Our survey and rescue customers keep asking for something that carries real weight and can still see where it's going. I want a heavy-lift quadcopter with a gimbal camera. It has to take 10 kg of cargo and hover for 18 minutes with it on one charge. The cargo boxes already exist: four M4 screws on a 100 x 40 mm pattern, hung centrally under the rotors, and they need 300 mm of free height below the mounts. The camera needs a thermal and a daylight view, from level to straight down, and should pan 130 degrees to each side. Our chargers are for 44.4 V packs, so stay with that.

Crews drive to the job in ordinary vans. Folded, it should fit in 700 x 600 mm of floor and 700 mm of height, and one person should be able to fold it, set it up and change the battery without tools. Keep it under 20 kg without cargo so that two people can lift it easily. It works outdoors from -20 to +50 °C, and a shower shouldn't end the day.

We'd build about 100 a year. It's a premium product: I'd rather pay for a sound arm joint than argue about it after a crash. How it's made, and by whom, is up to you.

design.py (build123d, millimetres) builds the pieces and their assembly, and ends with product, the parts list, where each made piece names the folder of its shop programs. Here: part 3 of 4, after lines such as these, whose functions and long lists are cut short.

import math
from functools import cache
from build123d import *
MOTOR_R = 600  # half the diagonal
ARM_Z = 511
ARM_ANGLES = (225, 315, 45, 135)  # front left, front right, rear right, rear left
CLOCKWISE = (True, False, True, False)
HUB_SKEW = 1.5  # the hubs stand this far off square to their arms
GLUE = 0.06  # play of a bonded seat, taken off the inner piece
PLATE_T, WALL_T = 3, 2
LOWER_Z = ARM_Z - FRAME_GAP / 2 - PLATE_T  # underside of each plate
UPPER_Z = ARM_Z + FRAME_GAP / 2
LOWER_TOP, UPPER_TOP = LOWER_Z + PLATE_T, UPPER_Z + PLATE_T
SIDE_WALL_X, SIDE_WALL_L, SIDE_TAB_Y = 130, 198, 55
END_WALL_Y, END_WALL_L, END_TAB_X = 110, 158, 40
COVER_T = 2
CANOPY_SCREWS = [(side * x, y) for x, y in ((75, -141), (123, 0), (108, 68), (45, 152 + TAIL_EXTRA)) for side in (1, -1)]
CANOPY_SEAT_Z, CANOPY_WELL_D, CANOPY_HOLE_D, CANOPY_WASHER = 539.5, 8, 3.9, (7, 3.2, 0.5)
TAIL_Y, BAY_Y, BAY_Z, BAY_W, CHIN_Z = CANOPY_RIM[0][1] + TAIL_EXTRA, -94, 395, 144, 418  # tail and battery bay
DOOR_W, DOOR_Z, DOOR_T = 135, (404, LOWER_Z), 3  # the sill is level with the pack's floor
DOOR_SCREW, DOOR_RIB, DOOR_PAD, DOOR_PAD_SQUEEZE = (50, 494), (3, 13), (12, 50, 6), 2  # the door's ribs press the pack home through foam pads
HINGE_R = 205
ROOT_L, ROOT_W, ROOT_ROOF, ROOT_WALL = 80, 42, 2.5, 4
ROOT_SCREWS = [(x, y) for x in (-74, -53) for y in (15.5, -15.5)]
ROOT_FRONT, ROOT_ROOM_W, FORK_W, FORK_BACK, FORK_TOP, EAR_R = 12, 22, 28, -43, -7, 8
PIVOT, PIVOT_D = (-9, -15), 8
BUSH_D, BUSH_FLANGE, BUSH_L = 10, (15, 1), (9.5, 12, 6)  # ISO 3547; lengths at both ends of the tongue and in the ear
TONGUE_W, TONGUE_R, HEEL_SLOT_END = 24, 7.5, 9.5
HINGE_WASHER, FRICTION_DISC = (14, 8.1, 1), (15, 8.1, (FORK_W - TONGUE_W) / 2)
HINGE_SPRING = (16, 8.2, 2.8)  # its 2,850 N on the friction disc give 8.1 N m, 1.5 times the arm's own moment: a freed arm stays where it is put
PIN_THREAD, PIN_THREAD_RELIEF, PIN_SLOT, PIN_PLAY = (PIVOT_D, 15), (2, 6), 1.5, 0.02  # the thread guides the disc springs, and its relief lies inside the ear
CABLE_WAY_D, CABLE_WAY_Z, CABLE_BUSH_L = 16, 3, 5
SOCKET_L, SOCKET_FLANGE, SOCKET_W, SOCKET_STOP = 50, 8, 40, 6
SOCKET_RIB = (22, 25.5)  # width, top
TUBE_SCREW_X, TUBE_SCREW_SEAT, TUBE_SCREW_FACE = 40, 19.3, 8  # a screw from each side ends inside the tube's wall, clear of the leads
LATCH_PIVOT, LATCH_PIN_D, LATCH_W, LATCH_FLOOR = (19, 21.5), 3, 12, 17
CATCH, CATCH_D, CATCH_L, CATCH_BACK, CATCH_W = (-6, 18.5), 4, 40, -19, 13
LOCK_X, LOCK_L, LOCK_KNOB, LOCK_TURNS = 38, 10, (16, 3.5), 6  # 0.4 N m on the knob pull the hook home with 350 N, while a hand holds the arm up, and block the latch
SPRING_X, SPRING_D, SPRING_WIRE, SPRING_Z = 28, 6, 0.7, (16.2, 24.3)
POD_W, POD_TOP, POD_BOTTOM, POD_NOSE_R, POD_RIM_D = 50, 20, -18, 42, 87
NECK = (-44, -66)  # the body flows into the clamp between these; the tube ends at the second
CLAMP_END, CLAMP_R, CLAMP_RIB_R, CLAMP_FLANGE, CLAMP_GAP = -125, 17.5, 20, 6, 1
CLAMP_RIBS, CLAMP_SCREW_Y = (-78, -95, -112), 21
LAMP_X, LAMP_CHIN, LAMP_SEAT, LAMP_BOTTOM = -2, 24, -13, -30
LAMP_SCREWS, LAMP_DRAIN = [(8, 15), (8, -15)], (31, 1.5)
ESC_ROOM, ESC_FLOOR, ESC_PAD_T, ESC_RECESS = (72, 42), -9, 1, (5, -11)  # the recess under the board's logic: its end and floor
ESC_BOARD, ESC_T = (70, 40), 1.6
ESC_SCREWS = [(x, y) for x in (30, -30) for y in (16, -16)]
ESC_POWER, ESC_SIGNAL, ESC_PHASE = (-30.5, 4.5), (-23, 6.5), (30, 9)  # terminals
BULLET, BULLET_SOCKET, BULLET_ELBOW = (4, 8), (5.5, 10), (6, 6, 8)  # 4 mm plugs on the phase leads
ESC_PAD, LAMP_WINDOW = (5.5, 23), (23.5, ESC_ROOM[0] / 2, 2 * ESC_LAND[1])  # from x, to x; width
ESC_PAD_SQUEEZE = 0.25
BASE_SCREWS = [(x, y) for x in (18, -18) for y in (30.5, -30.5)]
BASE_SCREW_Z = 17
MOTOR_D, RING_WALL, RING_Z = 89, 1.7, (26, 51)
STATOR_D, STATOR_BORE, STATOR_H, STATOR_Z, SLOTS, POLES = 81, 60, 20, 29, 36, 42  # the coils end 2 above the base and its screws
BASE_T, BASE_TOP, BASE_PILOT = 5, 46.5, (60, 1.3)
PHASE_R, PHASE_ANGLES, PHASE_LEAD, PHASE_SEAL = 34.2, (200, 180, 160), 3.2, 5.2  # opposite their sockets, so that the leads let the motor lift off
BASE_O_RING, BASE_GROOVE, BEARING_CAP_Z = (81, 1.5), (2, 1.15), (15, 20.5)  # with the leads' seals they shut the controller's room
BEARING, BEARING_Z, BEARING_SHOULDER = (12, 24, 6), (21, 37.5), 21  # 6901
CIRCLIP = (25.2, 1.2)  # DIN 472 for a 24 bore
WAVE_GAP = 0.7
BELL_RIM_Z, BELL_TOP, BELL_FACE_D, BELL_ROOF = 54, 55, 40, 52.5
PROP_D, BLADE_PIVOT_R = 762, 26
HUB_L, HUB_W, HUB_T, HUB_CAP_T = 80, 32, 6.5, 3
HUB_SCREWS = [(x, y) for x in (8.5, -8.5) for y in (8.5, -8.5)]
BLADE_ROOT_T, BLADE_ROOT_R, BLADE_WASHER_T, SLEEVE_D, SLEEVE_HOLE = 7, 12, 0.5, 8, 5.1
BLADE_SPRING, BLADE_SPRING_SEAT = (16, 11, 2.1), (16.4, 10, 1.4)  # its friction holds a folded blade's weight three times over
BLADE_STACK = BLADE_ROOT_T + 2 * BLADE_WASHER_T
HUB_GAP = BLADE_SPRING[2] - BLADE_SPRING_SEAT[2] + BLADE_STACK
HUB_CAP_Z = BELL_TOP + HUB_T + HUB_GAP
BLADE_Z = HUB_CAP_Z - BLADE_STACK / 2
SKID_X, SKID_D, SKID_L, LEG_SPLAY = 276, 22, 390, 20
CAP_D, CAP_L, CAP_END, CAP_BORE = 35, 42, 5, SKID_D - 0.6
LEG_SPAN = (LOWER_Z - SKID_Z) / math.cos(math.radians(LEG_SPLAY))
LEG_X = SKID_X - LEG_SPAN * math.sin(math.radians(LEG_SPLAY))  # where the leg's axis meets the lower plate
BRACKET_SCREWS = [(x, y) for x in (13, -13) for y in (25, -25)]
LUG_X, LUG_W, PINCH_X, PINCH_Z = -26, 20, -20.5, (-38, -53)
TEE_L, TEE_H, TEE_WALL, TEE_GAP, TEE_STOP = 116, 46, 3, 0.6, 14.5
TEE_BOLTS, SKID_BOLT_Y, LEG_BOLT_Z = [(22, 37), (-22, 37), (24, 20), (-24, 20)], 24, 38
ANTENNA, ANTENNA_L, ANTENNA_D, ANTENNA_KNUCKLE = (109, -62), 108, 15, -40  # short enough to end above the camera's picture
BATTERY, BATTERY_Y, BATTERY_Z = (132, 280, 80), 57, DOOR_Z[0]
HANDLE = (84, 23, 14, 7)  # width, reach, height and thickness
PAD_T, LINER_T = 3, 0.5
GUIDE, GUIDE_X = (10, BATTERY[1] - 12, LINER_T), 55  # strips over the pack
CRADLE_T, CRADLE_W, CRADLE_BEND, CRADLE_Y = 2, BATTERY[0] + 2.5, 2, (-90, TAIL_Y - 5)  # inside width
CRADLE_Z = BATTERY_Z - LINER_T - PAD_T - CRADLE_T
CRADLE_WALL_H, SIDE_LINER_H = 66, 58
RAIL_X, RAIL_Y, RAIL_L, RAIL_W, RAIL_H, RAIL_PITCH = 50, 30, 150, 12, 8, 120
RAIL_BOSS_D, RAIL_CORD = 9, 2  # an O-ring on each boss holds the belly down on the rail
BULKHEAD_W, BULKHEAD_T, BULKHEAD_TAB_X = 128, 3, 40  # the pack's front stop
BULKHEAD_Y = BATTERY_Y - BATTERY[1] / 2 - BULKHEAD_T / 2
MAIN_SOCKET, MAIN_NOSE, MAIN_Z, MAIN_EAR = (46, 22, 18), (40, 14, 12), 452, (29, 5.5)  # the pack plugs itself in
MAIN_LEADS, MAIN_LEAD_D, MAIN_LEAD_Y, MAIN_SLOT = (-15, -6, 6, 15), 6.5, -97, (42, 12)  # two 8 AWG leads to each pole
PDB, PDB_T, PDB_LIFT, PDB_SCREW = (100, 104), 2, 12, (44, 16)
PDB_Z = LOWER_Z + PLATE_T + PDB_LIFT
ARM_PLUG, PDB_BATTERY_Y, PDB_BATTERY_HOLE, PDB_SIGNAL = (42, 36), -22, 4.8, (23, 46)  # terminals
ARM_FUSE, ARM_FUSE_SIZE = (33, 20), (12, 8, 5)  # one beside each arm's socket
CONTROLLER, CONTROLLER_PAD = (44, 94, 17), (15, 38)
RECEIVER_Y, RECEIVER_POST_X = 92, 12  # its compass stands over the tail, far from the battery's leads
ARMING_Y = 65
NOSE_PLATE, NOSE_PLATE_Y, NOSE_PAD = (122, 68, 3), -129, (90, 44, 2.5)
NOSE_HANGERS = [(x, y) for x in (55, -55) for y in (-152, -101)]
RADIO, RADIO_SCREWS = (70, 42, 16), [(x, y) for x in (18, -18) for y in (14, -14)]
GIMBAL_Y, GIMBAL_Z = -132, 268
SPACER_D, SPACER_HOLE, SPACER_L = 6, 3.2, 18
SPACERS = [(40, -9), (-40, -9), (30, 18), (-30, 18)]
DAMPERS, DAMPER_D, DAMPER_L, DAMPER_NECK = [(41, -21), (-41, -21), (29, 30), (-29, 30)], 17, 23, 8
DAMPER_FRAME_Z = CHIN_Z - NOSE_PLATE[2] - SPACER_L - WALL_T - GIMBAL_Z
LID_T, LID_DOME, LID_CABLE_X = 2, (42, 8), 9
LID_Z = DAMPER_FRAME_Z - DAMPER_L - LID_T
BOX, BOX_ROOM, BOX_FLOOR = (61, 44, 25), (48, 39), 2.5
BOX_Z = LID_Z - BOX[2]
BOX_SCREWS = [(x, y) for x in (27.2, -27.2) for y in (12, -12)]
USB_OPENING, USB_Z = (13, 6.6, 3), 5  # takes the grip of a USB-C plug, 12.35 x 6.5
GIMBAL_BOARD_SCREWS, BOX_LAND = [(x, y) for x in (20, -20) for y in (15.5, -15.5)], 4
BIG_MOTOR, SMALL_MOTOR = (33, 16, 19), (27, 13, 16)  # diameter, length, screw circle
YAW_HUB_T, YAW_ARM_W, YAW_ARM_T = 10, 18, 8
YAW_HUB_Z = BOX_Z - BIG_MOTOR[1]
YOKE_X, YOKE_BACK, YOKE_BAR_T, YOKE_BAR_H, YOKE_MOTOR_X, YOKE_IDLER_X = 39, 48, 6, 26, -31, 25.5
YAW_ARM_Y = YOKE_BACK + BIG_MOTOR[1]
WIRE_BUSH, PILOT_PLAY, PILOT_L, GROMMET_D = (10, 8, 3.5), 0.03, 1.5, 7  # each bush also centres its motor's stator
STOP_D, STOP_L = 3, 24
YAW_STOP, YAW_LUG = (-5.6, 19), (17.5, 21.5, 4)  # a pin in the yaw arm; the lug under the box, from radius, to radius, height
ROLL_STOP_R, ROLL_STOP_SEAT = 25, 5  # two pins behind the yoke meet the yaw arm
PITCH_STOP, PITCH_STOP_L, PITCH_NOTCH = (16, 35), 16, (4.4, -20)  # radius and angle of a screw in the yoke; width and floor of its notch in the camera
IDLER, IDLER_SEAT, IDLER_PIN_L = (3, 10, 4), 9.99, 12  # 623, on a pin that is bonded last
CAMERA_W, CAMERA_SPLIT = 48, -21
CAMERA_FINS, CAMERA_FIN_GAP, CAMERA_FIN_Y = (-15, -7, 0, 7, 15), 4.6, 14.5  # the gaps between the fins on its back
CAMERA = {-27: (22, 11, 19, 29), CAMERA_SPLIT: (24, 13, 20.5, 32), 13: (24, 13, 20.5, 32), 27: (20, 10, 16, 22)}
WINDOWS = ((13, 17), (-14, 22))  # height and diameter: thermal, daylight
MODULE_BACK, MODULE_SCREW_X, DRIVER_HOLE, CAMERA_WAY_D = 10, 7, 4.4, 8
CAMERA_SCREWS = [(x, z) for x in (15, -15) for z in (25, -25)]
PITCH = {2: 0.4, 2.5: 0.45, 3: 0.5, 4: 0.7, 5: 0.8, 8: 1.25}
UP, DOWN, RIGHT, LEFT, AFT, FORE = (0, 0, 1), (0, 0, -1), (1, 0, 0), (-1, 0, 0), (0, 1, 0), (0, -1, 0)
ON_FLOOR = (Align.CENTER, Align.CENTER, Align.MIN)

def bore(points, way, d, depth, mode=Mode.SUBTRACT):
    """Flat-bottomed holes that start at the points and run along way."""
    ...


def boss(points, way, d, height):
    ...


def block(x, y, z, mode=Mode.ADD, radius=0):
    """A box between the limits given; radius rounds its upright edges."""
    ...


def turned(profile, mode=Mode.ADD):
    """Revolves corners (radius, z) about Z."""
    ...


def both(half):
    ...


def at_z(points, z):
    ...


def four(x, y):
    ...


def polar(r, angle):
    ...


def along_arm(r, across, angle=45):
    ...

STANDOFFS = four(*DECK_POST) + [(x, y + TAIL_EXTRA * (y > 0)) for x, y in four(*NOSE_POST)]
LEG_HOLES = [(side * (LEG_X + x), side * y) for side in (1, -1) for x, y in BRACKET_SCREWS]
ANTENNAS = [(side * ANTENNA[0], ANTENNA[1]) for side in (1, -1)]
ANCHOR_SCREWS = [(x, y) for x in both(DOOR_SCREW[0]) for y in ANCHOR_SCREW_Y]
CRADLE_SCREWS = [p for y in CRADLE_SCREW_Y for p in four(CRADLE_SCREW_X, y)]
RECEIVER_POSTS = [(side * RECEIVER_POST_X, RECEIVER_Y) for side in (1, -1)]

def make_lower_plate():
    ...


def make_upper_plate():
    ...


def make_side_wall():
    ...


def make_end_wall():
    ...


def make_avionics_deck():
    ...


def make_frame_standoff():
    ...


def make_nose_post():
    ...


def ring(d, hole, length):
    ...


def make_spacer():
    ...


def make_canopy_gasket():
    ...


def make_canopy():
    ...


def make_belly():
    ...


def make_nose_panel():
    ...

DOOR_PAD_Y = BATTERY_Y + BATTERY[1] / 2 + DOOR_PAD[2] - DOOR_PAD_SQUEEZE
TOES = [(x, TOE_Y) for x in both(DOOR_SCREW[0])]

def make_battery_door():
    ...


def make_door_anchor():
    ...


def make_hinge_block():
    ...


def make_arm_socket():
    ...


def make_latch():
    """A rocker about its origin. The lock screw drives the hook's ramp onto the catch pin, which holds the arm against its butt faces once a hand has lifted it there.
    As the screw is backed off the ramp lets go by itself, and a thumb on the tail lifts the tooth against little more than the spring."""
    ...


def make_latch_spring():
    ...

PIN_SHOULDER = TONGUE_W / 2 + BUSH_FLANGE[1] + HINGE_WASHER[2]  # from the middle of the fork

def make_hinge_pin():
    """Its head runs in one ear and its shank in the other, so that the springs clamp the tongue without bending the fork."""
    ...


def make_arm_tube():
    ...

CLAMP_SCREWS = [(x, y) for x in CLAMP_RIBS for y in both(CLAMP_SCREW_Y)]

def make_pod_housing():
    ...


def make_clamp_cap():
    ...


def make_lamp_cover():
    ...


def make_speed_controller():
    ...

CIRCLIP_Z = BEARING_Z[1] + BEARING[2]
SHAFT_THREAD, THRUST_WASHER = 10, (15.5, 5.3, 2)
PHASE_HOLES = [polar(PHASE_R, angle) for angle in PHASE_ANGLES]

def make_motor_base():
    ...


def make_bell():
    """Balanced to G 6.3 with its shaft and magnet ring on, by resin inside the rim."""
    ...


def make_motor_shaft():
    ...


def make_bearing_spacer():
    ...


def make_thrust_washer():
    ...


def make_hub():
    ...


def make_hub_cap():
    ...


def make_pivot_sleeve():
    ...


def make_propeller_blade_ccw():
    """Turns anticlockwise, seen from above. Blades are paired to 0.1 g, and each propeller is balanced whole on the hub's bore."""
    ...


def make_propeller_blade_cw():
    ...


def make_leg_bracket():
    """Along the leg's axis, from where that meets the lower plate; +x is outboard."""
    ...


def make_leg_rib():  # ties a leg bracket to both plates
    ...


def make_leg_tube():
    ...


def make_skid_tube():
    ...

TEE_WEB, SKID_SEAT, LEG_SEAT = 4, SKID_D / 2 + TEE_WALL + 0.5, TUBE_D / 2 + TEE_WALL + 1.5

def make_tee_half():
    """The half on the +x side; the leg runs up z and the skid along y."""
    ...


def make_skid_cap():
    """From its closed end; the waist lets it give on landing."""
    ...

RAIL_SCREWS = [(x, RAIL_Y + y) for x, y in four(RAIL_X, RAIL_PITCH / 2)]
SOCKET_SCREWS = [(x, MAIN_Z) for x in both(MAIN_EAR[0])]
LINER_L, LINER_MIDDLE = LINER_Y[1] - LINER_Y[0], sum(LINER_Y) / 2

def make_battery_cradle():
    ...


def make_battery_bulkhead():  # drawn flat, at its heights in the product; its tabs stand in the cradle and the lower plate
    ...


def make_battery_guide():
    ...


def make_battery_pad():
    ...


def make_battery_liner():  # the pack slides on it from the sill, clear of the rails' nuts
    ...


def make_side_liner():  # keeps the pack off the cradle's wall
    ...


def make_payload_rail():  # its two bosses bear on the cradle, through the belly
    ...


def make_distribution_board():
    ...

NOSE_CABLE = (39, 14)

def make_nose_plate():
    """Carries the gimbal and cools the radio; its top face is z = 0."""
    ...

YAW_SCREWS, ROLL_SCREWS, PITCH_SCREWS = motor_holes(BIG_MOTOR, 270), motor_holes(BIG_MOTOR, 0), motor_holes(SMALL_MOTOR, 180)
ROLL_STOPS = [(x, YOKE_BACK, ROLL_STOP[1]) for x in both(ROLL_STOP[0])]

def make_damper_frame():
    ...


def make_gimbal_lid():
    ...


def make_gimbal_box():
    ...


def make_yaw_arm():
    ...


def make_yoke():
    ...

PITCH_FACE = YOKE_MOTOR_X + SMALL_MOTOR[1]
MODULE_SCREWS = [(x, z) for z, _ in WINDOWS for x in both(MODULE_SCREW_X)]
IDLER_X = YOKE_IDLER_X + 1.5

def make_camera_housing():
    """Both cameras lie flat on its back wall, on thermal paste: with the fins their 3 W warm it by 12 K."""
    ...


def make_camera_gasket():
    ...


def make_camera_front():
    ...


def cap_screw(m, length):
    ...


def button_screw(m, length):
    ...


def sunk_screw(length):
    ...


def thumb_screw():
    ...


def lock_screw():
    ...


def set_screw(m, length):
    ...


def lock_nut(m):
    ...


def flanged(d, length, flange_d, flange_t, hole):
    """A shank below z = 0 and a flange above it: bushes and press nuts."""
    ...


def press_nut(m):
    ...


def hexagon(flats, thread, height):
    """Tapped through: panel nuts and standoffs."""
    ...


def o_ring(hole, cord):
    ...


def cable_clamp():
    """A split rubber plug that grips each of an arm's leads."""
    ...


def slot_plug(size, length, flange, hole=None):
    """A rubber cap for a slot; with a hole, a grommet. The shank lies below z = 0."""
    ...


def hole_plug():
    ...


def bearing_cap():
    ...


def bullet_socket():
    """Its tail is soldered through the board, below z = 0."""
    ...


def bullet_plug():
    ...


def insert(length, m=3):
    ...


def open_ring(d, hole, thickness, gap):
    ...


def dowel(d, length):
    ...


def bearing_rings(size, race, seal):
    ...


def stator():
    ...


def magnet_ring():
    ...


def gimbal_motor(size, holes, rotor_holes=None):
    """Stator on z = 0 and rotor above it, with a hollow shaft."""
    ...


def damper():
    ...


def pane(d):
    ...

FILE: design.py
def camera_module(k):
    """Looks along -y from its back face."""
    size, depth = (21, 22)[k], MODULE_BACK - min(CAMERA) - 3
    with BuildPart() as module:
        block(both(size / 2), (-24, 0), both(size / 2), radius=0)
        boss([(0, -24, 0)], FORE, WINDOWS[k][1] - 2, depth - 24)
        bore([(x, 0, 0) for x in both(MODULE_SCREW_X)], FORE, 2, 4)
    return module.part


def case(size, radius, holes=(), m=3, depth=5):
    """A closed unit that stands on z = 0, with tapped holes underneath."""
    with BuildPart() as unit:
        block(both(size[0] / 2), both(size[1] / 2), (0, size[2]), radius=radius)
        if holes:
            bore(at_z(holes, 0), UP, m, depth)
    return unit.part


def battery():
    """With its handle at the back, and its plug on the front."""
    (width, reach, height, bar), (_, length, top) = HANDLE, BATTERY
    with BuildPart() as pack:
        Box(*BATTERY, align=ON_FLOOR)
        fillet(pack.edges(), 4)
        with BuildSketch(Plane.XY.offset(top / 2)), Locations((0, length / 2)):
            RectangleRounded(width, 2 * reach, 10)
            RectangleRounded(width - 2 * bar, 2 * (reach - bar), 4, mode=Mode.SUBTRACT)
        extrude(amount=height / 2, both=True)
        extrude(Plane((0, -length / 2, MAIN_Z - BATTERY_Z), RIGHT, FORE) * keyed((MAIN_NOSE[0] + 0.04, MAIN_NOSE[1] + 0.04)), MAIN_NOSE[2])
    return pack.part


def plug_socket(size, nose, ears=()):
    """Its mouth is at z = 0; the nose of the plug is keyed by two cut corners."""
    with BuildPart() as socket:
        block(both(size[0] / 2), both(size[1] / 2), (0, size[2]), radius=1)
        if ears:
            block(both(ears[0] + 4), both(4), (0, ears[1]), radius=1)
            bore([(x, 0, 0) for x in both(ears[0])], UP, 3, ears[1])
        extrude(keyed(nose), nose[2], mode=Mode.SUBTRACT)
    return socket.part


def keyed(size):
    with BuildSketch() as section:
        Rectangle(size[0], size[1])
        chamfer(section.vertices().group_by(Axis.X)[-1], size[1] / 3)
    return section.sketch


def plug(size, nose):
    with BuildPart() as part:
        block(both(size[0] / 2), both(size[1] / 2), (-size[2], 0), radius=min(size[:2]) / 3.4)
        extrude(keyed((nose[0] + 0.04, nose[1] + 0.04)), nose[2])
    return part.part


def flight_controller():
    with BuildPart() as unit:
        add(case(CONTROLLER, 4))
        block(both(19), both(19), (0, CONTROLLER[2] + 15), radius=3)
    return unit.part


def receiver():
    with BuildPart() as unit:
        turned([(0, 0), (25, 0), (25, 11), (21, 16), (0, 16)])
        bore([(x, 0, 0) for x in both(RECEIVER_POST_X)], UP, 3, 6)
    return unit.part


def gimbal_board():
    with BuildPart() as board:
        block(both(23), both(18.5), (0, 1.6), radius=3)
        block((-16, -6), both(14), (0, 5))
        block((6, 16), both(14), (0, 5))
        block(both(4.5), (-19, -12), (-3, 0))
        bore(at_z(GIMBAL_BOARD_SCREWS, 0), UP, 2.2, 2)
        bore([(0, 0, 0)], UP, 7, 2)
    return board.part


def antenna_socket():
    """SMA bulkhead: its hexagon lies on z = 0 and its thread hangs below."""
    with BuildPart() as jack:
        with BuildSketch():
            RegularPolygon(4, 6, major_radius=False)
        extrude(amount=2.5)
        boss([(0, 0, 0)], UP, 4, 9)
        boss([(0, 0, 0)], DOWN, 6.35, 12)
    return jack.part


def antenna():
    """Hangs from its coupling nut at z = 0."""
    r, end = ANTENNA_D / 2, 3 - ANTENNA_L
    with BuildPart() as rod:
        turned([(0, end), (r, end), (r, -66), (4.5, -63), (4.5, -46), (6, -44), (6, -36), (4, -34), (4, -30), (5.5, -28), (5.5, 0), (0, 0)])
        fillet(rod.edges().sort_by(Axis.Z)[0], 5)
        for d, length in ((13, 12.6), (5, 14)):  # the knuckle and its rivet
            boss([(0, -length / 2, ANTENNA_KNUCKLE)], AFT, d, length)
        bore([(0, 0, 0)], DOWN, 6.35, 7)
    return rod.part


def arming_switch():
    with BuildPart() as switch:
        turned([(0, -14), (4.75, -14), (4.75, -WALL_T), (3.5, -WALL_T), (3.5, 4), (2, 4), (2, 8), (0, 8)])
        block(both(3), both(0.3), (-19, -14))
    return switch.part


def status_lamp():
    with BuildPart() as lamp:
        turned([(0, -18), (2.8, -18), (2.8, -8), (3.5, -8), (3.5, 0), (4.5, 0), (4.5, 1.5), (2.5, 3), (0, 3)])
    return lamp.part


def facing(point, way, x_dir=None):
    """The place of a part whose own z points along way."""
    return Plane(point, x_dir=x_dir, z_dir=way).location


def heads(frames, points, way):
    return [frame * facing(point, way) for frame in frames for point in points]


# ================================================================ places
WORLD = [Location()]
HINGES = [Rot(0, 0, a) * Pos(HINGE_R, 0, ARM_Z) for a in ARM_ANGLES]
PODS = [Rot(0, 0, a) * Pos(MOTOR_R, 0, ARM_Z) for a in ARM_ANGLES]
ROTORS = [pod * Rot(0, 0, 90 + (HUB_SKEW if cw else -HUB_SKEW)) for pod, cw in zip(PODS, CLOCKWISE)]
BLADES = [rotor * Rot(0, 0, turn) * Pos(BLADE_PIVOT_R, 0, BLADE_Z) for rotor in ROTORS for turn in (0, 180)]
SIDES = [Rot(0, 0, 0), Rot(0, 0, 180)]
LEGS = [side * Pos(LEG_X, 0, LOWER_Z) * Rot(0, -LEG_SPLAY, 0) for side in SIDES]
FEET = [leg * Pos(0, 0, -LEG_SPAN) for leg in LEGS]
GIMBAL = Pos(0, GIMBAL_Y, GIMBAL_Z)
NOSE = Pos(0, NOSE_PLATE_Y, CHIN_Z)
DECK_TOP, PDB_TOP, ESC_Z = UPPER_TOP + WALL_T, PDB_Z + PDB_T, ESC_FLOOR + ESC_PAD_T
YAW_MOTOR = GIMBAL * facing((0, 0, BOX_Z), DOWN, RIGHT) * Rot(0, 0, 180)
ROLL_MOTOR = GIMBAL * facing((0, YAW_ARM_Y, 0), FORE, RIGHT)
PITCH_MOTOR = GIMBAL * facing((YOKE_MOTOR_X, 0, 0), RIGHT, AFT)
XT60, XT60_NOSE = (15.5, 8, 16), (13, 6, 7)
ARM_SIGNS = [(round(math.copysign(1, x)), round(math.copysign(1, y))) for x, y in (along_arm(1, 0, a) for a in ARM_ANGLES)]
# on the hinge's axis, with z toward the pin's nut, which lies on the tail's side
AXLES = [hinge * facing((PIVOT[0], 0, PIVOT[1]), (0, sx, 0), RIGHT) for hinge, (sx, _) in zip(HINGES, ARM_SIGNS)]
PHASE_SOCKETS = [(ESC_PHASE[0], k * ESC_PHASE[1]) for k in (-1, 0, 1)]
BULKHEAD = facing((0, BULKHEAD_Y + BULKHEAD_T / 2, 0), FORE, RIGHT)
ARM_PLUGS = [facing((sx * (ARM_PLUG[0] + XT60[2] / 2), sy * ARM_PLUG[1], PDB_TOP + XT60[1] / 2), (-sx, 0, 0), AFT) for sx, sy in ARM_SIGNS]

if __name__ == "__main__":
    hinge_block, arm_socket, latch, latch_spring, hinge_pin, arm_tube = make_hinge_block(), make_arm_socket(), make_latch(), make_latch_spring(), make_hinge_pin(), make_arm_tube()
    pod_housing, clamp_cap, lamp_cover, esc_board = make_pod_housing(), make_clamp_cap(), make_lamp_cover(), make_speed_controller()
    motor_base, bell, motor_shaft, bearing_spacer, thrust_washer = make_motor_base(), make_bell(), make_motor_shaft(), make_bearing_spacer(), make_thrust_washer()
    hub, hub_cap, blade_sleeve, blade_ccw, blade_cw = make_hub(), make_hub_cap(), make_pivot_sleeve(), make_propeller_blade_ccw(), make_propeller_blade_cw()
    leg_bracket, leg_rib, leg_tube, skid_tube, tee_half, skid_cap = make_leg_bracket(), make_leg_rib(), make_leg_tube(), make_skid_tube(), make_tee_half(), make_skid_cap()
    side_wall, end_wall, frame_standoff, nose_post, spacer = make_side_wall(), make_end_wall(), make_frame_standoff(), make_nose_post(), make_spacer()
    battery_pad, side_liner, payload_rail = make_battery_pad(), make_side_liner(), make_payload_rail()
    wound_stator, magnets, (inner_ring, outer_ring), (idler_inner, idler_outer) = stator(), magnet_ring(), bearing_rings(BEARING, 15.8, 20.4), bearing_rings(IDLER, 5.2, 7.9)
    (yaw_stator, yaw_rotor), (pitch_stator, pitch_rotor) = gimbal_motor(BIG_MOTOR, YAW_SCREWS), gimbal_motor(SMALL_MOTOR, PITCH_SCREWS)
    roll_stator, roll_rotor = gimbal_motor(BIG_MOTOR, YAW_SCREWS, ROLL_SCREWS)
    bush, blade_washer = flanged(BUSH_D + 0.04, BUSH_L[0] - BUSH_FLANGE[1], *BUSH_FLANGE, PIVOT_D + 0.04), ring(20, SLEEVE_D + 0.1, BLADE_WASHER_T)
    tongue_bush, ear_bush = (ring(BUSH_D + 0.04, PIVOT_D + 0.04, length) for length in BUSH_L[1:])
    nut3, nut4, rubber_damper, xt60_socket, xt60_plug = lock_nut(3), lock_nut(4), damper(), plug_socket(XT60, XT60_NOSE), plug((*XT60[:2], 10), XT60_NOSE)
    lead_clamp, door_anchor, battery_guide, stop_pin = cable_clamp(), make_door_anchor(), make_battery_guide(), dowel(STOP_D, STOP_L)
    cable_bush, cable_liner = (ring(CABLE_WAY_D - GLUE, CABLE_WAY_D - 1.6, length) for length in (CABLE_BUSH_L, -NECK[1] - ROOT_WALL - ESC_ROOM[0] / 2))
    grommet, wire_bush = flanged(GROMMET_D + 0.1, 5.5, GROMMET_D + 2.5, 1, GROMMET_D - 1.6), ring(WIRE_BUSH[0] - PILOT_PLAY, *WIRE_BUSH[1:])
    assembly = Compound(children=[
        Pos(0, 0, LOWER_Z) * make_lower_plate(),  # Lower plate-1
        Pos(0, 0, UPPER_Z) * make_upper_plate(),  # Upper plate-1
        *[side * facing((SIDE_WALL_X - WALL_T / 2, 0, ARM_Z), RIGHT, AFT) * side_wall for side in SIDES],  # Side wall
        *[side * facing((0, WALL_T / 2 - END_WALL_Y, ARM_Z), FORE, RIGHT) * end_wall for side in SIDES],  # End wall
        *[Pos(x, y, LOWER_TOP) * frame_standoff for x, y in STANDOFFS],  # Frame standoff
        *[p * sunk_screw(8) for p in heads(WORLD, at_z(STANDOFFS, LOWER_Z), DOWN)],  # Lower standoff screw
        *[p * button_screw(3, 10) for p in heads(WORLD, at_z(STANDOFFS[:4], DECK_TOP) + at_z(STANDOFFS[4:], UPPER_TOP), UP)],  # Upper standoff screw
        Pos(0, 0, UPPER_TOP) * make_avionics_deck(),  # Avionics deck-1
        Pos(0, 0, UPPER_TOP) * make_canopy_gasket(),  # Canopy gasket-1
        Location() * make_canopy(),  # Canopy-1
        *[p * press_nut(3) for p in heads(WORLD, at_z(CANOPY_SCREWS, UPPER_Z), DOWN)],  # Canopy nut
        *[Pos(x, y, CANOPY_SEAT_Z) * ring(*CANOPY_WASHER) for x, y in CANOPY_SCREWS],  # Canopy washer

        *[Pos(x, y, CANOPY_SEAT_Z + CANOPY_WASHER[2]) * cap_screw(3, 8) for x, y in CANOPY_SCREWS],  # Canopy screw
        Location() * make_belly(),  # Belly-1
        Location() * make_nose_panel(),  # Nose panel-1
        Location() * make_battery_door(),  # Battery door-1
        *[facing((x, DOOR_PAD_Y, BATTERY_Z + BATTERY[2] / 2), FORE, RIGHT) * case(DOOR_PAD, 1) for x, _ in TOES],  # Door pad
        *[Pos(x, 0, LOWER_TOP) * door_anchor for x in both(DOOR_SCREW[0])],  # Door anchor
        *[p * sunk_screw(8) for p in heads(WORLD, at_z(ANCHOR_SCREWS, LOWER_Z), DOWN)],  # Anchor screw
        *[facing((x, TAIL_Y + DOOR_T, DOOR_SCREW[1]), AFT) * thumb_screw() for x in both(DOOR_SCREW[0])],  # Door thumb screw
        # arm hinges
        *[h * hinge_block for h in HINGES],  # Hinge block
        *[p * button_screw(4, 10) for p in heads(HINGES, at_z(ROOT_SCREWS, LOWER_Z - ARM_Z), DOWN)],  # Lower block screw
        *[p * button_screw(4, 10) for p in heads(HINGES, at_z(ROOT_SCREWS, UPPER_TOP - ARM_Z), UP)],  # Upper block screw
        *[h * arm_socket for h in HINGES],  # Arm socket
        *[a * facing((0, 0, -TONGUE_W / 2), DOWN) * bush for a in AXLES],  # Hinge bush
        *[a * Pos(0, 0, TONGUE_W / 2 - BUSH_L[1]) * tongue_bush for a in AXLES],  # Tongue bush
        *[a * Pos(0, 0, FORK_W / 2) * ear_bush for a in AXLES],  # Ear bush
        *[a * Pos(0, 0, -PIN_SHOULDER) * hinge_pin for a in AXLES],  # Hinge pin
        *[a * Pos(0, 0, -PIN_SHOULDER) * ring(*HINGE_WASHER) for a in AXLES],  # Hinge washer
        *[a * Pos(0, 0, TONGUE_W / 2) * ring(*FRICTION_DISC) for a in AXLES],  # Friction disc
        *[a * Pos(0, 0, ROOT_W / 2) * ring(*HINGE_SPRING) for a in AXLES],  # Hinge spring
        *[a * Pos(0, 0, ROOT_W / 2 + HINGE_SPRING[2]) * lock_nut(PIN_THREAD[0]) for a in AXLES],  # Hinge nut
        *[h * facing((CATCH[0], -CATCH_L / 2, CATCH[1]), AFT) * dowel(CATCH_D, CATCH_L) for h in HINGES],  # Catch pin
        *[h * Pos(LATCH_PIVOT[0], 0, LATCH_PIVOT[1]) * latch for h in HINGES],  # Latch
        *[h * facing((LATCH_PIVOT[0], -SOCKET_RIB[0] / 2, LATCH_PIVOT[1]), AFT) * dowel(LATCH_PIN_D, SOCKET_RIB[0]) for h in HINGES],  # Latch pin
        *[h * Pos(SPRING_X, 0, SPRING_Z[0]) * latch_spring for h in HINGES],  # Latch spring
        *[h * Pos(LOCK_X, 0, LATCH_FLOOR + LOCK_L) * lock_screw() for h in HINGES],  # Lock screw
        *[h * facing((SOCKET_STOP, 0, 0), RIGHT, DOWN) * arm_tube for h in HINGES],  # Arm tube
        *[h * facing((TUBE_SCREW_X, side * TUBE_SCREW_SEAT, 0), (0, side, 0)) * button_screw(4, 6) for h in HINGES for side in (1, -1)],  # Tube screw
        *[h * facing((x, 0, CABLE_WAY_Z), RIGHT) * cable_bush for h in HINGES for x in (-CABLE_BUSH_L, 0)],  # Cable bush
        *[p * facing((NECK[1] + ROOT_WALL, 0, 0), RIGHT) * cable_liner for p in PODS],  # Cable liner
        *[p * facing((0, 0, 0), LEFT, FORE) * lead_clamp for h, pod in zip(HINGES, PODS) for p in (h * Pos(-ROOT_L, 0, CABLE_WAY_Z), pod * Pos(NECK[1], 0, 0))],  # Cable clamp
        # pods
        *[p * pod_housing for p in PODS],  # Pod housing
        *[p * clamp_cap for p in PODS],  # Clamp cap
        *[p * cap_screw(3, 12) for p in heads(PODS, at_z(CLAMP_SCREWS, CLAMP_GAP / 2 + CLAMP_FLANGE), UP)],  # Clamp screw
        *[p * Pos(CLAMP_RIBS[1], 0, CLAMP_RIB_R - 1) * button_screw(3, 6) for p in PODS],  # Locating screw
        *[p * lamp_cover for p in PODS],  # Lamp cover
        *[p * cap_screw(2.5, 8) for p in heads(PODS, at_z(LAMP_SCREWS, LAMP_SEAT - 5), DOWN)],  # Lamp screw
        *[p * Pos(sum(ESC_PAD) / 2, 0, ESC_FLOOR) * case((ESC_PAD[1] - ESC_PAD[0], ESC_BOARD[1] - 2, ESC_PAD_T + ESC_PAD_SQUEEZE), 5) for p in PODS],  # Thermal pad
        *[p * Pos(0, 0, ESC_Z) * esc_board for p in PODS],  # Speed controller
        *[p * cap_screw(2.5, 6) for p in heads(PODS, at_z(ESC_SCREWS, ESC_Z + ESC_T), UP)],  # Controller screw
        *[p * bullet_socket() for p in heads(PODS, at_z(PHASE_SOCKETS, ESC_Z + ESC_T), UP)],  # Phase socket
        *[p * Pos(x, y, ESC_Z + ESC_T + BULLET_SOCKET[1]) * bullet_plug() for p in PODS for x, y in PHASE_SOCKETS],  # Phase plug
        # motors
        *[p * motor_base for p in PODS],  # Motor base
        *[p * Pos(0, 0, POD_TOP + BASE_GROOVE[1] / 2) * o_ring(*BASE_O_RING) for p in PODS],  # Base O-ring
        *[p * ring(PHASE_SEAL + 0.5, PHASE_LEAD, BASE_T) for p in heads(PODS, at_z(PHASE_HOLES, POD_TOP), UP)],  # Phase seal
        *[p * bearing_cap() for p in PODS],  # Bearing cap
        *[p * cap_screw(4, 8) for p in heads(PODS, at_z(BASE_SCREWS, BASE_SCREW_Z), DOWN)],  # Motor screw with thread lock
        *[p * Pos(0, 0, STATOR_Z) * wound_stator for p in PODS],  # Stator
        *[p * Pos(0, 0, z) * outer_ring for p in PODS for z in BEARING_Z],  # Motor bearing outer
        *[p * Pos(0, 0, z) * inner_ring for p in PODS for z in BEARING_Z],  # Motor bearing inner
        *[p * Pos(0, 0, BEARING_Z[0] + BEARING[2]) * bearing_spacer for p in PODS],  # Bearing spacer
        *[p * Pos(0, 0, CIRCLIP_Z) * open_ring(CIRCLIP[0], 20.8, CIRCLIP[1], 5) for p in PODS],  # Bearing circlip
        *[p * Pos(0, 0, CIRCLIP_Z) * ring(15.6, BEARING[0] + 0.2, WAVE_GAP) for p in PODS],  # Wave spring
        *[r * bell for r in ROTORS],  # Bell
        *[r * Pos(0, 0, RING_Z[0]) * magnets for r in ROTORS],  # Magnet ring
        *[r * motor_shaft for r in ROTORS],  # Motor shaft
        *[r * Pos(0, 0, BEARING_Z[0] - THRUST_WASHER[2]) * thrust_washer for r in ROTORS],  # Thrust washer
        *[r * facing((0, 0, BEARING_Z[0] - THRUST_WASHER[2]), DOWN) * button_screw(5, 10) for r in ROTORS],  # Shaft screw
        # propellers
        *[r * Pos(0, 0, BELL_TOP) * hub for r in ROTORS],  # Hub
        *[p * cap_screw(3, 12) for p in heads(ROTORS, at_z(HUB_SCREWS, BELL_TOP + HUB_T), UP)],  # Hub screw
        *[r * Pos(0, 0, HUB_CAP_Z) * hub_cap for r in ROTORS],  # Hub cap
        *[b * blade_cw for k, b in enumerate(BLADES) if CLOCKWISE[k // 2]],  # Propeller blade CW
        *[b * blade_ccw for k, b in enumerate(BLADES) if not CLOCKWISE[k // 2]],  # Propeller blade CCW
        *[b * Pos(0, 0, BLADE_STACK / 2 - HUB_GAP) * blade_sleeve for b in BLADES],  # Pivot sleeve
        *[b * Pos(0, 0, -BLADE_STACK / 2 - BLADE_SPRING[2]) * ring(*BLADE_SPRING) for b in BLADES],  # Blade spring
        *[b * Pos(0, 0, z) * blade_washer for b in BLADES for z in (-BLADE_STACK / 2, BLADE_ROOT_T / 2)],  # Friction washer
        *[b * Pos(0, 0, BLADE_STACK / 2 + HUB_CAP_T) * cap_screw(5, 18) for b in BLADES],  # Pivot bolt
        # landing gear
        *[leg * leg_bracket for leg in LEGS],  # Leg bracket
        *[side * Pos(LEG_X, y, LOWER_TOP) * leg_rib for side in SIDES for y in both(BRACKET_SCREWS[0][1])],  # Leg rib
        *[Pos(x, y, UPPER_TOP) * cap_screw(4, 60) for x, y in LEG_HOLES],  # Leg screw
        *[p * cap_screw(4, 16) for p in heads(LEGS, [(PINCH_X, -7, z) for z in PINCH_Z], FORE)],  # Pinch screw
        *[foot * Pos(0, 0, TEE_STOP) * leg_tube for foot in FEET],  # Leg tube
        *[foot * facing((0, 0, 0), AFT, RIGHT) * skid_tube for foot in FEET],  # Skid tube
        *[foot * side * tee_half for foot in FEET for side in SIDES],  # Tee half
        *[p * cap_screw(3, 14) for p in heads(FEET, [(TEE_GAP / 2 + TEE_WEB, y, z) for y, z in TEE_BOLTS], RIGHT)],  # Tee bolt
        *[p * cap_screw(3, 45) for p in heads(FEET, [(LEG_SEAT, 0, LEG_BOLT_Z)], RIGHT)],  # Leg bolt
        *[p * nut3 for p in heads(FEET, [(-TEE_GAP / 2 - TEE_WEB, y, z) for y, z in TEE_BOLTS] + [(-LEG_SEAT, 0, LEG_BOLT_Z)], LEFT)],  # Tee nut
        *[p * cap_screw(3, 35) for p in heads(FEET, [(-SKID_SEAT, y, 0) for y in both(SKID_BOLT_Y)], LEFT)],  # Skid bolt
        *[p * nut3 for p in heads(FEET, [(SKID_SEAT, y, 0) for y in both(SKID_BOLT_Y)], RIGHT)],  # Skid nut
        *[foot * facing((0, end * (SKID_L / 2 + CAP_END), 0), (0, -end, 0)) * skid_cap for foot in FEET for end in (-1, 1)],  # Skid cap
        # battery bay
        Location() * make_battery_cradle(),  # Battery cradle-1
        *[p * button_screw(4, 12) for p in heads(WORLD, at_z(CRADLE_SCREWS, LOWER_Z - CRADLE_T), DOWN)],  # Cradle screw
        *[Pos(x, y, LOWER_TOP) * nut4 for x, y in CRADLE_SCREWS],  # Cradle nut
        *[Pos(x, y, CRADLE_Z + CRADLE_T) * press_nut(4) for x, y in RAIL_SCREWS],  # Rail nut
        *[Pos(x, LINER_MIDDLE, CRADLE_Z + CRADLE_T) * battery_pad for x in both(RAIL_X)],  # Battery pad
        Pos(0, LINER_MIDDLE, BATTERY_Z - LINER_T) * make_battery_liner(),  # Battery liner-1
        *[facing((x, LINER_MIDDLE, BATTERY_Z + SIDE_LINER_H / 2 + 1), (-x, 0, 0), AFT) * side_liner for x in both(CRADLE_W / 2)],  # Side liner
        *[Pos(x, y, (BAY_Z + COVER_T + CRADLE_Z) / 2) * o_ring(RAIL_BOSS_D, RAIL_CORD) for x, y in RAIL_SCREWS],  # Rail O-ring
        *[Pos(x, RAIL_Y, BAY_Z) * payload_rail for x in both(RAIL_X)],  # Payload rail
        *[p * button_screw(4, 12) for p in heads(WORLD, at_z(RAIL_SCREWS, BAY_Z - RAIL_H + 3.5), DOWN)],  # Rail screw
        Pos(0, BATTERY_Y, BATTERY_Z) * battery(),  # Battery-1
        *[Pos(x, BATTERY_Y, LOWER_Z - GUIDE[2]) * battery_guide for x in both(GUIDE_X)],  # Battery guide
        BULKHEAD * make_battery_bulkhead(),  # Battery bulkhead-1
        BULKHEAD * Pos(0, MAIN_Z, BULKHEAD_T) * plug_socket(MAIN_SOCKET, MAIN_NOSE, MAIN_EAR),  # Battery socket-1
        *[p * sunk_screw(8) for p in heads([BULKHEAD], at_z(SOCKET_SCREWS, 0), DOWN)],  # Socket screw
        Pos(0, MAIN_LEAD_Y, LOWER_TOP) * slot_plug(MAIN_SLOT, PLATE_T + 1, 1.5, [size - 3.6 for size in MAIN_SLOT]),  # Lead grommet-1
        # power and avionics
        Pos(0, 0, PDB_Z) * make_distribution_board(),  # Distribution board-1
        *[Pos(x, y, LOWER_TOP) * hexagon(5.5, 3, PDB_LIFT) for x, y in four(*PDB_SCREW)],  # Board standoff
        *[p * sunk_screw(8) for p in heads(WORLD, at_z(four(*PDB_SCREW), LOWER_Z), DOWN)],  # Board standoff screw
        *[Pos(x, y, PDB_TOP) * button_screw(3, 6) for x, y in four(*PDB_SCREW)],  # Board screw
        *[p * xt60_socket for p in ARM_PLUGS],  # Power socket
        *[p * xt60_plug for p in ARM_PLUGS],  # Power plug
        *[Pos(sx * ARM_FUSE[0], sy * ARM_FUSE[1], PDB_TOP) * case(ARM_FUSE_SIZE, 1) for sx, sy in ARM_SIGNS],  # Arm fuse
        *[Pos(x, y, DECK_TOP) * case((12, 12, PAD_T), 1) for x, y in four(*CONTROLLER_PAD)],  # Controller pad
        Pos(0, 0, DECK_TOP + PAD_T) * flight_controller(),  # Flight controller-1
        *[Pos(x, y, UPPER_TOP) * spacer for x, y in RECEIVER_POSTS],  # Spacer
        *[p * button_screw(3, 25) for p in heads(WORLD, at_z(RECEIVER_POSTS, UPPER_Z), DOWN)],  # Spacer screw
        Pos(0, RECEIVER_Y, UPPER_TOP + SPACER_L) * receiver(),  # Satellite receiver-1
        facing((SIDE_WALL_X + WALL_T / 2, ARMING_Y, ARM_Z), RIGHT) * arming_switch(),  # Arming switch-1
        facing((-SIDE_WALL_X - WALL_T / 2, -ARMING_Y, ARM_Z), LEFT) * status_lamp(),  # Status lamp-1
        *[facing((x + WALL_T / 2, math.copysign(ARMING_Y, x), ARM_Z), RIGHT) * hexagon(10, 7, 2) for x in (SIDE_WALL_X, -SIDE_WALL_X)],  # Panel nut
        *[Pos(x, y, LOWER_TOP) * antenna_socket() for x, y in ANTENNAS],  # Antenna socket
        *[Pos(x, y, LOWER_Z - 2) * hexagon(8, 6.35, 2) for x, y in ANTENNAS],  # Antenna nut
        *[Pos(x, y, LOWER_Z - 3) * antenna() for x, y in ANTENNAS],  # Antenna
        # nose
        *[Pos(x, y, CHIN_Z + COVER_T) * nose_post for x, y in NOSE_HANGERS],  # Nose post
        *[Pos(x, y, LOWER_TOP) * button_screw(3, 10) for x, y in NOSE_HANGERS],  # Nose post screw
        NOSE * make_nose_plate(),  # Nose plate-1
        *[p * button_screw(3, 12) for p in heads(WORLD, at_z(NOSE_HANGERS, CHIN_Z - NOSE_PLATE[2]), DOWN)],  # Nose plate screw
        NOSE * Pos(0, 0, NOSE_PAD[2]) * case(RADIO, 3, RADIO_SCREWS, 2.5),  # Radio-1
        *[p * cap_screw(2.5, 10) for p in heads([NOSE], at_z(RADIO_SCREWS, -NOSE_PLATE[2]), DOWN)],  # Radio screw
        # gimbal
        *[GIMBAL * Pos(x, y, DAMPER_FRAME_Z + WALL_T) * spacer for x, y in SPACERS],  # Spacer
        *[p * button_screw(3, 25) for p in heads([GIMBAL], at_z(SPACERS, DAMPER_FRAME_Z), DOWN)],  # Spacer screw
        GIMBAL * Pos(0, 0, DAMPER_FRAME_Z) * make_damper_frame(),  # Damper frame-1
        *[GIMBAL * Pos(x, y, LID_Z + LID_T) * rubber_damper for x, y in DAMPERS],  # Damper
        GIMBAL * Pos(0, 0, LID_Z) * make_gimbal_lid(),  # Gimbal lid-1
        *[GIMBAL * Pos(x, y, LID_Z + LID_T) * cap_screw(2.5, 8) for x, y in BOX_SCREWS],  # Lid screw
        GIMBAL * Pos(0, 0, BOX_Z) * make_gimbal_box(),  # Gimbal box-1
        GIMBAL * facing((0, -BOX[1] / 2, BOX_Z + USB_Z), FORE, RIGHT) * slot_plug(USB_OPENING, 2.4, 1),  # USB cap-1
        GIMBAL * Pos(0, 0, BOX_Z + BOX_FLOOR + BOX_LAND) * gimbal_board(),  # Gimbal controller-1
        *[GIMBAL * Pos(x, y, BOX_Z + BOX_FLOOR + BOX_LAND + 1.6) * cap_screw(2, 6) for x, y in GIMBAL_BOARD_SCREWS],  # Gimbal board screw
        *[p * grommet for p in (NOSE * facing((*NOSE_CABLE, -NOSE_PLATE[2]), DOWN), GIMBAL * Pos(LID_CABLE_X, 0, LID_Z + LID_T + LID_DOME[1]))],  # Grommet
        *[motor * Pos(0, 0, PILOT_L - WIRE_BUSH[2]) * wire_bush for motor in (YAW_MOTOR, ROLL_MOTOR, PITCH_MOTOR)],  # Wire bush
        YAW_MOTOR * yaw_stator,  # Yaw stator-1
        YAW_MOTOR * yaw_rotor,  # Yaw rotor-1
        *[GIMBAL * Pos(x, y, BOX_Z + BOX_FLOOR) * cap_screw(2, 5) for x, y in YAW_SCREWS],  # Yaw stator screw
        GIMBAL * make_yaw_arm(),  # Yaw arm-1
        GIMBAL * Pos(*YAW_STOP, YAW_HUB_Z - YAW_HUB_T) * stop_pin,  # Yaw stop pin-1
        *[p * cap_screw(2, 10) for p in heads([GIMBAL], at_z(YAW_SCREWS, YAW_HUB_Z - 7), DOWN)],  # Yaw rotor screw
        ROLL_MOTOR * roll_stator,  # Roll stator-1
        ROLL_MOTOR * roll_rotor,  # Roll rotor-1
        *[p * cap_screw(2, 8) for p in heads([GIMBAL], [(x, YAW_ARM_Y + 5, z) for x, z in YAW_SCREWS], AFT)],  # Roll stator screw
        GIMBAL * make_yoke(),  # Yoke-1
        *[GIMBAL * facing((x, y - ROLL_STOP_SEAT, z), AFT) * stop_pin for x, y, z in ROLL_STOPS],  # Roll stop pin
        GIMBAL * facing((PITCH_NOTCH[1] - 1 - PITCH_STOP_L, *polar(*PITCH_STOP)), LEFT) * set_screw(STOP_D, PITCH_STOP_L),  # Pitch stop screw-1
        *[p * cap_screw(2, 6) for p in heads([GIMBAL], [(x, YOKE_BACK - 3, z) for x, z in ROLL_SCREWS], FORE)],  # Roll rotor screw
        PITCH_MOTOR * pitch_stator,  # Pitch stator-1
        PITCH_MOTOR * pitch_rotor,  # Pitch rotor-1
        *[p * cap_screw(2, 8) for p in heads([GIMBAL], [(YOKE_MOTOR_X - 5, y, z) for y, z in PITCH_SCREWS], LEFT)],  # Pitch stator screw
        *[p * cap_screw(2, 5) for p in heads([GIMBAL], [(PITCH_FACE + 2, y, z) for y, z in PITCH_SCREWS], RIGHT)],  # Pitch rotor screw
        GIMBAL * facing((IDLER_X, 0, 0), RIGHT) * idler_outer,  # Idler bearing outer-1
        GIMBAL * facing((IDLER_X, 0, 0), RIGHT) * idler_inner,  # Idler bearing inner-1
        GIMBAL * facing((IDLER_X + IDLER[2] + 0.5, 0, 0), LEFT) * dowel(IDLER[0], IDLER_PIN_L),  # Idler pin-1
        GIMBAL * make_camera_housing(),  # Camera housing-1
        *[p * hole_plug() for p in heads([GIMBAL], [(CAMERA_W / 2, y, z) for y, z in PITCH_SCREWS], RIGHT)],  # Hole plug
        GIMBAL * facing((PITCH_FACE, 0, 0), RIGHT) * ring(CAMERA_WAY_D - GLUE, 6, 2.5),  # Camera bush-1
        GIMBAL * facing((0, CAMERA_SPLIT, 0), FORE, RIGHT) * make_camera_gasket(),  # Camera gasket-1
        GIMBAL * make_camera_front(),  # Camera front-1
        *[p * insert(3, 2) for p in heads([GIMBAL], [(x, CAMERA_SPLIT, z) for x, z in CAMERA_SCREWS], AFT)],  # Camera insert
        *[p * cap_screw(2, 6) for p in heads([GIMBAL], [(x, CAMERA_SPLIT + 3, z) for x, z in CAMERA_SCREWS], AFT)],  # Camera front screw
        GIMBAL * Pos(0, MODULE_BACK, WINDOWS[0][0]) * camera_module(0),  # Thermal camera-1
        GIMBAL * Pos(0, MODULE_BACK, WINDOWS[1][0]) * camera_module(1),  # Daylight camera-1
        *[p * cap_screw(2, 8) for p in heads([GIMBAL], [(x, CAMERA_FIN_Y, z) for x, z in MODULE_SCREWS], AFT)],  # Module screw
        GIMBAL * facing((0, min(CAMERA) + 0.2, WINDOWS[0][0]), AFT) * pane(WINDOWS[0][1]),  # Thermal window-1
        GIMBAL * facing((0, min(CAMERA) + 0.2, WINDOWS[1][0]), AFT) * pane(WINDOWS[1][1]),  # Daylight window-1
    ])

    # ============================================================ product
    def of(name, each=1, k=0):
        """The names of the k-th set of copies."""
        return [f"{name}-{k * each + n + 1}" for n in range(each)]

    def sets(k, **counts):
        return [copy for name, each in counts.items() for copy in of(name.replace("_", " "), each, k)]

    def spot(frame, *point):
        return [round(v, 3) for v in (frame * Pos(*point)).position]

    def way(frame, direction):
        return [round(v, 5) for v in (frame * Pos(*direction)).position - frame.position]

    def put(names, direction, travel, frame=Location()):
        return {"put": [names] if isinstance(names, str) else names, "from": way(frame, direction), "travel": travel}

    def made(material, finish, *names):
        return {name: {"folder": name.lower().replace(" ", "_"), "material": material, "finish": finish} for name in names}

    def standard(size, *names, finish="stainless steel"):
        return {name: {"bought": size, "finish": finish} for name in names}

    def unit(name, grams, finish="#3c3c3c plastic", **more):
        return {"bought": name, "grams": grams, "finish": finish, **more}

    def threads(points, z0, z1, m, pitch=None, male=False):
        return [{"male": male, "d": m, "pitch": pitch or PITCH[m], "from": [x, y, z0], "to": [x, y, z1]} for x, y in points]

    def gimbal_drive(axis, size, stator_holes, rotor_holes, grams):
        name = f"{size[0]} mm hollow-shaft brushless gimbal motor with magnetic encoder, 12 V, {axis.lower()}"
        return {f"{axis} stator": unit(name, grams * 0.6, ANODISED, material="aluminium", threads=threads(stator_holes, 0, 3.8, 2)),
                f"{axis} rotor": unit(name, grams * 0.4, ANODISED, material="aluminium", threads=threads(rotor_holes, size[1], size[1] - 3.6, 2))}

    def lead(d, finish, *points):
        return {"d": d, "finish": finish, "through": [[body, spot(frame, *p), way(frame, w)] for body, frame, p, w in points]}

    def on_frame(*points):
        return [("frame", Location(), p, w) for p, w in points]

    ANODISED, DARK, CARBON, SHELL = "#4a4a4a anodised aluminium", "#2c2c2c anodised aluminium", "#262626 plastic", "#585858 paint"
    RED, BLACK, GREY = "#b02018 silicone", "black silicone", "#303030 silicone"
    LIFT_MOTOR = "frameless outrunner motor 8120, 36 slots, 42 magnets, 100 rpm/V, 48 V 80 A"
    PLACES = ("front left", "front right", "rear right", "rear left")
    BLADE_COPIES = [f"Propeller blade {'CW' if CLOCKWISE[n // 2] else 'CCW'}-{n // 4 * 2 + n % 2 + 1}" for n in range(8)]
    BLADE_JOINTS = [f"blade {PLACES[n // 2]} {n % 2 + 1}" for n in range(8)]

    pieces = {
        **made("phenolic laminate", CARBON, "Lower plate", "Upper plate", "Side wall", "End wall", "Avionics deck", "Damper frame"),
        **made("aluminium 6061-T6", DARK, "Hinge block", "Arm socket", "Leg bracket", "Leg rib", "Clamp cap", "Payload rail", "Nose plate", "Spacer", "Frame standoff",
               "Nose post", "Door anchor"),
        **made("aluminium 6061-T6", ANODISED, "Pod housing", "Motor base", "Gimbal lid", "Gimbal box", "Yaw arm", "Yoke", "Camera housing"),
        **made("aluminium 7075-T6", DARK, "Latch", "Bell"),
        **made("aluminium 7075-T6", ANODISED, "Hub", "Hub cap"),
        **made("aluminium 6061-T6", "aluminium", "Bearing spacer"),
        **made("stainless steel 420", "stainless steel", "Hinge pin"),
        **made("stainless steel 303", "stainless steel", "Motor shaft", "Thrust washer", "Pivot sleeve"),
        **made("stainless steel 304", "stainless steel", "Latch spring"),
        **made("aluminium 5052-H32", "aluminium", "Battery cradle", "Battery bulkhead"),
        **made("foam", "black foam", "Canopy gasket", "Battery pad"),
        **made("PC", "black plastic", "Battery liner", "Side liner", "Battery guide"),
        **made("silicone", GREY, "Camera gasket"),
        **made("ASA", "#a3a3a3 plastic", "Canopy"),
        **made("ASA", "#585858 plastic", "Belly"),
        **made("PA12", SHELL, "Nose panel", "Battery door", "Camera front"),
        **made("resin", "#6a6a6a plastic", "Lamp cover"),
        **made("PA6-GF30", "#141414 plastic", "Propeller blade CW", "Propeller blade CCW"),
        **made("PA6-GF30", "#3a3a3a plastic", "Tee half"),
        **made("rubber EPDM", "#4a4a4a rubber", "Skid cap"),
        **made("FR4", "green plastic", "Speed controller", "Distribution board"),
        "Arm tube": unit("pull-wound tube of intermediate-modulus carbon fibre 30 x 24, 160 GPa lengthwise", 129, "#606060 plastic", material="carbon fibre"),
        "Leg tube": unit("carbon fibre tube 30 x 27", 99, "#505050 plastic", material="carbon fibre"),
        "Skid tube": unit("carbon fibre tube 22 x 19", 58, "#505050 plastic", material="carbon fibre"),
        # Screws and nuts are stainless, A2-70. Every screw in a tapped hole goes in with medium thread lock, which also seals it against the aluminium;
        # those that pass through ASA have a nylon patch instead.
        **standard("ISO10642 M3x8", "Lower standoff screw", "Board standoff screw", "Anchor screw", "Socket screw"),
        **standard("ISO7380 M3x6", "Locating screw", "Board screw"),
        **standard("ISO7380 M3x10", "Upper standoff screw", "Nose post screw"),
        **standard("ISO7380 M3x12", "Nose plate screw"),
        **standard("ISO7380 M3x25", "Spacer screw"),
        **standard("ISO7380 M4x6", "Tube screw"),
        **standard("ISO7380 M4x10", "Lower block screw", "Upper block screw"),
        **standard("ISO7380 M4x12", "Cradle screw", "Rail screw"),
        **standard("ISO7380 M5x10", "Shaft screw"),
        **standard("ISO4762 M2x5", "Yaw stator screw", "Pitch rotor screw"),
        **standard("ISO4762 M2x6", "Gimbal board screw", "Roll rotor screw", "Camera front screw"),

        **standard("ISO4762 M2x8", "Roll stator screw", "Pitch stator screw", "Module screw"),
        **standard("ISO4762 M2x10", "Yaw rotor screw"),
        **standard("ISO4762 M2.5x6", "Controller screw"),
        **standard("ISO4762 M2.5x8", "Lamp screw", "Lid screw"),
        **standard("ISO4762 M2.5x10", "Radio screw"),
        **standard("ISO4762 M3x8", "Canopy screw"),
        **standard("ISO4762 M3x12", "Clamp screw", "Hub screw"),
        **standard("ISO4762 M3x14", "Tee bolt"),
        **standard("ISO4762 M3x35", "Skid bolt"),
        **standard("ISO4762 M3x45", "Leg bolt"),
        **standard("ISO4762 M4x8", "Motor screw with thread lock"),
        **standard("ISO4762 M4x16", "Pinch screw"),
        **standard("ISO4762 M4x60", "Leg screw"),
        **standard("ISO4762 M5x18", "Pivot bolt"),
        **standard("ISO10511 M3", "Tee nut", "Skid nut"),
        **standard("ISO10511 M4", "Cradle nut"),
        **standard("ISO7040 M8", "Hinge nut"),
        **standard("ISO4026 M3x16", "Pitch stop screw"),
        **standard("ISO2338 3x24", "Yaw stop pin", "Roll stop pin"),
        **standard("ISO2338 3x12", "Idler pin"),
        **standard("CLINCH M4", "Rail nut"),
        **standard("CLINCH M3", "Canopy nut"),  # of the broaching kind, for laminate
        **standard("NYLON M3", "Canopy washer", finish="black plastic"),
        **standard("ORING 81x1.5", "Base O-ring", finish="black rubber"),
        **standard("ORING 9x2", "Rail O-ring", finish="black rubber"),
        **standard("INSERT M2x3", "Camera insert", finish="brass"),
        "Latch pin": unit("hardened dowel pin ISO 8734 3 x 22", 1.2, "stainless steel", material="stainless steel 420"),
        "Catch pin": unit("hardened dowel pin ISO 8734 4 x 40", 3.9, "stainless steel", material="stainless steel 420"),
        **standard("BEARING 6901", "Motor bearing outer", "Motor bearing inner"),
        **standard("BEARING 623", "Idler bearing outer", "Idler bearing inner"),
        "Arming switch": unit("sealed push button 5 V for a 7 mm hole", 4, threads=threads([(0, 0)], -WALL_T, 4, 7, 0.75, male=True)),
        "Status lamp": unit("panel LED 5 V in a 7 mm holder", 3, threads=threads([(0, 0)], 0, -8, 7, 0.75, male=True)),
        "Panel nut": unit("panel nut M7x0.75", 0.8, "stainless steel", material="brass", threads=threads([(0, 0)], 0, 2, 7, 0.75)),
        "Door thumb screw": unit("knurled thumb screw DIN 464 M3x12", 4, "stainless steel", material="stainless steel", threads=threads([(0, 0)], 0, -12, 3, male=True)),
        "Lock screw": unit("knurled thumb screw DIN 653 M4x10 with a locking patch", 6, "blackened steel", material="stainless steel",
                           threads=threads([(0, 0)], 0, -LOCK_L, 4, male=True)),
        "Hinge bush": unit("flanged plain bearing ISO 3547 8 x 10 x 9.5, bronze-backed PTFE", 3, "bronze", material="bronze"),
        "Tongue bush": unit("plain bearing ISO 3547 8 x 10 x 12, bronze-backed PTFE", 2.8, "bronze", material="bronze"),
        "Ear bush": unit("plain bearing ISO 3547 8 x 10 x 6, bronze-backed PTFE", 1.4, "bronze", material="bronze"),
        "Hinge washer": unit("shim washer DIN 988 8 x 14 x 1", 0.8, "stainless steel", material="stainless steel"),
        "Friction disc": unit("friction washer of moulded brake lining 8 x 15 x 2", 0.5, material="phenolic laminate"),
        "Cable bush": unit("nylon cable bush 16 x 5", 0.2, material="nylon"),
        "Cable liner": unit("nylon cable bush 16 x 26", 1.1, material="nylon"),
        "Cable clamp": unit("split three-way strain relief grommet for a 16 mm hole", 1.3, "black rubber", material="rubber"),
        "Grommet": unit("cable grommet for a 7 mm hole", 0.2, "black rubber", material="rubber"),
        "Wire bush": unit("nylon cable bush 10 x 3.5", 0.1, material="nylon"),
        "Camera bush": unit("nylon cable bush 8 x 2.5", 0.1, material="nylon"),
        "Lead grommet": unit("oval cable grommet for a 42 x 12 slot", 1, "black rubber", material="rubber"),
        "Phase seal": unit("single wire seal 3.2 x 5.7, for a 5.2 mm hole", 0.1, GREY, material="silicone"),
        "Bearing cap": unit("sealing cap for a 21 mm bore", 0.6, "black rubber", material="rubber"),
        "Hole plug": unit("blanking plug for a 4.4 mm hole", 0.1, GREY, material="silicone"),
        "USB cap": unit("dust cap for a USB-C opening", 0.3, "black rubber", material="silicone"),
        "Bearing circlip": unit("circlip DIN 472 24 x 1.2", 1.5, "stainless steel", material="stainless spring steel", flexible=True),
        "Hinge spring": unit("three nested disc springs DIN 2093 A 16, free height 3.05, 2850 N at 2.8", 3.2, "stainless steel", material="stainless spring steel"),
        "Wave spring": unit("wave spring washer 12.2 x 15.6, free height 1.4", 0.2, "stainless steel", material="stainless spring steel", flexible=True),
        "Blade spring": unit("crest-to-crest wave spring 16 x 11, free height 4.4, 90 N at 2.1", 0.7, "stainless steel", material="stainless spring steel"),
        "Friction washer": unit("nylon washer 8.1 x 20 x 0.5", 0.2, "black plastic", material="nylon"),
        "Board standoff": unit("hexagon standoff M3 x 12, tapped through", 2, "brass", material="brass", threads=threads([(0, 0)], 0, PDB_LIFT, 3)),
        "Stator": unit(LIFT_MOTOR, 330, "copper", material="electrical steel"),
        "Magnet ring": unit(LIFT_MOTOR, 150, ANODISED, material="steel"),
        "Thermal pad": unit("insulating thermal pad 6 W/mK, 1.25 mm", 7, "#8090a0 silicone", material="silicone"),
        "Battery": unit("lithium polymer battery 12S 44.4 V 22 Ah 25 C in a hard case with handle and 300 A plug, with protection board, power button and thermistor", 5600,
                        "#20242c plastic"),
        "Battery socket": unit("blind-mate battery socket with floating contacts, 300 A", 45, threads=threads([(x, 0) for x in both(MAIN_EAR[0])], 0, MAIN_EAR[1], 3)),
        "Door pad": unit("adhesive foam pad 12 x 50 x 6", 0.6, "black foam", material="foam"),
        "Phase socket": unit("4 mm bullet socket for a board, 70 A", 1.2, "brass", material="brass"),
        "Phase plug": unit("4 mm right-angle bullet plug, sleeved, 70 A", 1.5),
        "Power socket": unit("XT60 board socket, 60 A", 5, "#e0b020 plastic"),
        "Power plug": unit("XT60 cable plug, 60 A", 4, "#e0b020 plastic"),
        "Arm fuse": unit("surface-mount fuse 80 A, 75 V DC", 2, "#d8d0c0 plastic"),
        "Controller pad": unit("adhesive damping foam pad 12 x 12 x 3", 0.2, "black foam", material="foam"),
        "Flight controller": unit("flight controller 5 V 3 W with two supply inlets, three inertial sensors and two barometers", 75),
        "Satellite receiver": unit("satellite receiver with compass, 5 V 0.5 W", 35, threads=threads([(x, 0) for x in both(RECEIVER_POST_X)], 0, 6, 3)),
        "Radio": unit("radio air unit 2.4 GHz for control and video, 12 V 8 W", 75, ANODISED, threads=threads(RADIO_SCREWS, 0, 5, 2.5)),
        "Antenna socket": unit("SMA bulkhead socket", 4, "brass", material="brass", threads=threads([(0, 0)], 0, -12, 6.35, 0.706, male=True)),
        "Antenna nut": unit("SMA panel nut 1/4-36", 0.5, "brass", material="brass", threads=threads([(0, 0)], 0, 2, 6.35, 0.706)),
        "Antenna": unit("rod antenna 2.4 GHz 2 dBi, 108 mm, SMA", 16, "#4a4a4a plastic", threads=threads([(0, 0)], 0, -7, 6.35, 0.706)),
        "Damper": unit("silicone gimbal damper 17 x 23", 4, "#383838 rubber", material="silicone"),
        "Gimbal controller": unit("three-axis brushless gimbal controller with inertial sensor, with separate inlets for its motors, 12 V 1 A, and its logic, 5 V 0.2 A", 14,
                                  "green plastic"),
        **gimbal_drive("Yaw", BIG_MOTOR, YAW_SCREWS, YAW_SCREWS, 42),
        **gimbal_drive("Roll", BIG_MOTOR, YAW_SCREWS, ROLL_SCREWS, 42),
        **gimbal_drive("Pitch", SMALL_MOTOR, PITCH_SCREWS, PITCH_SCREWS, 24),
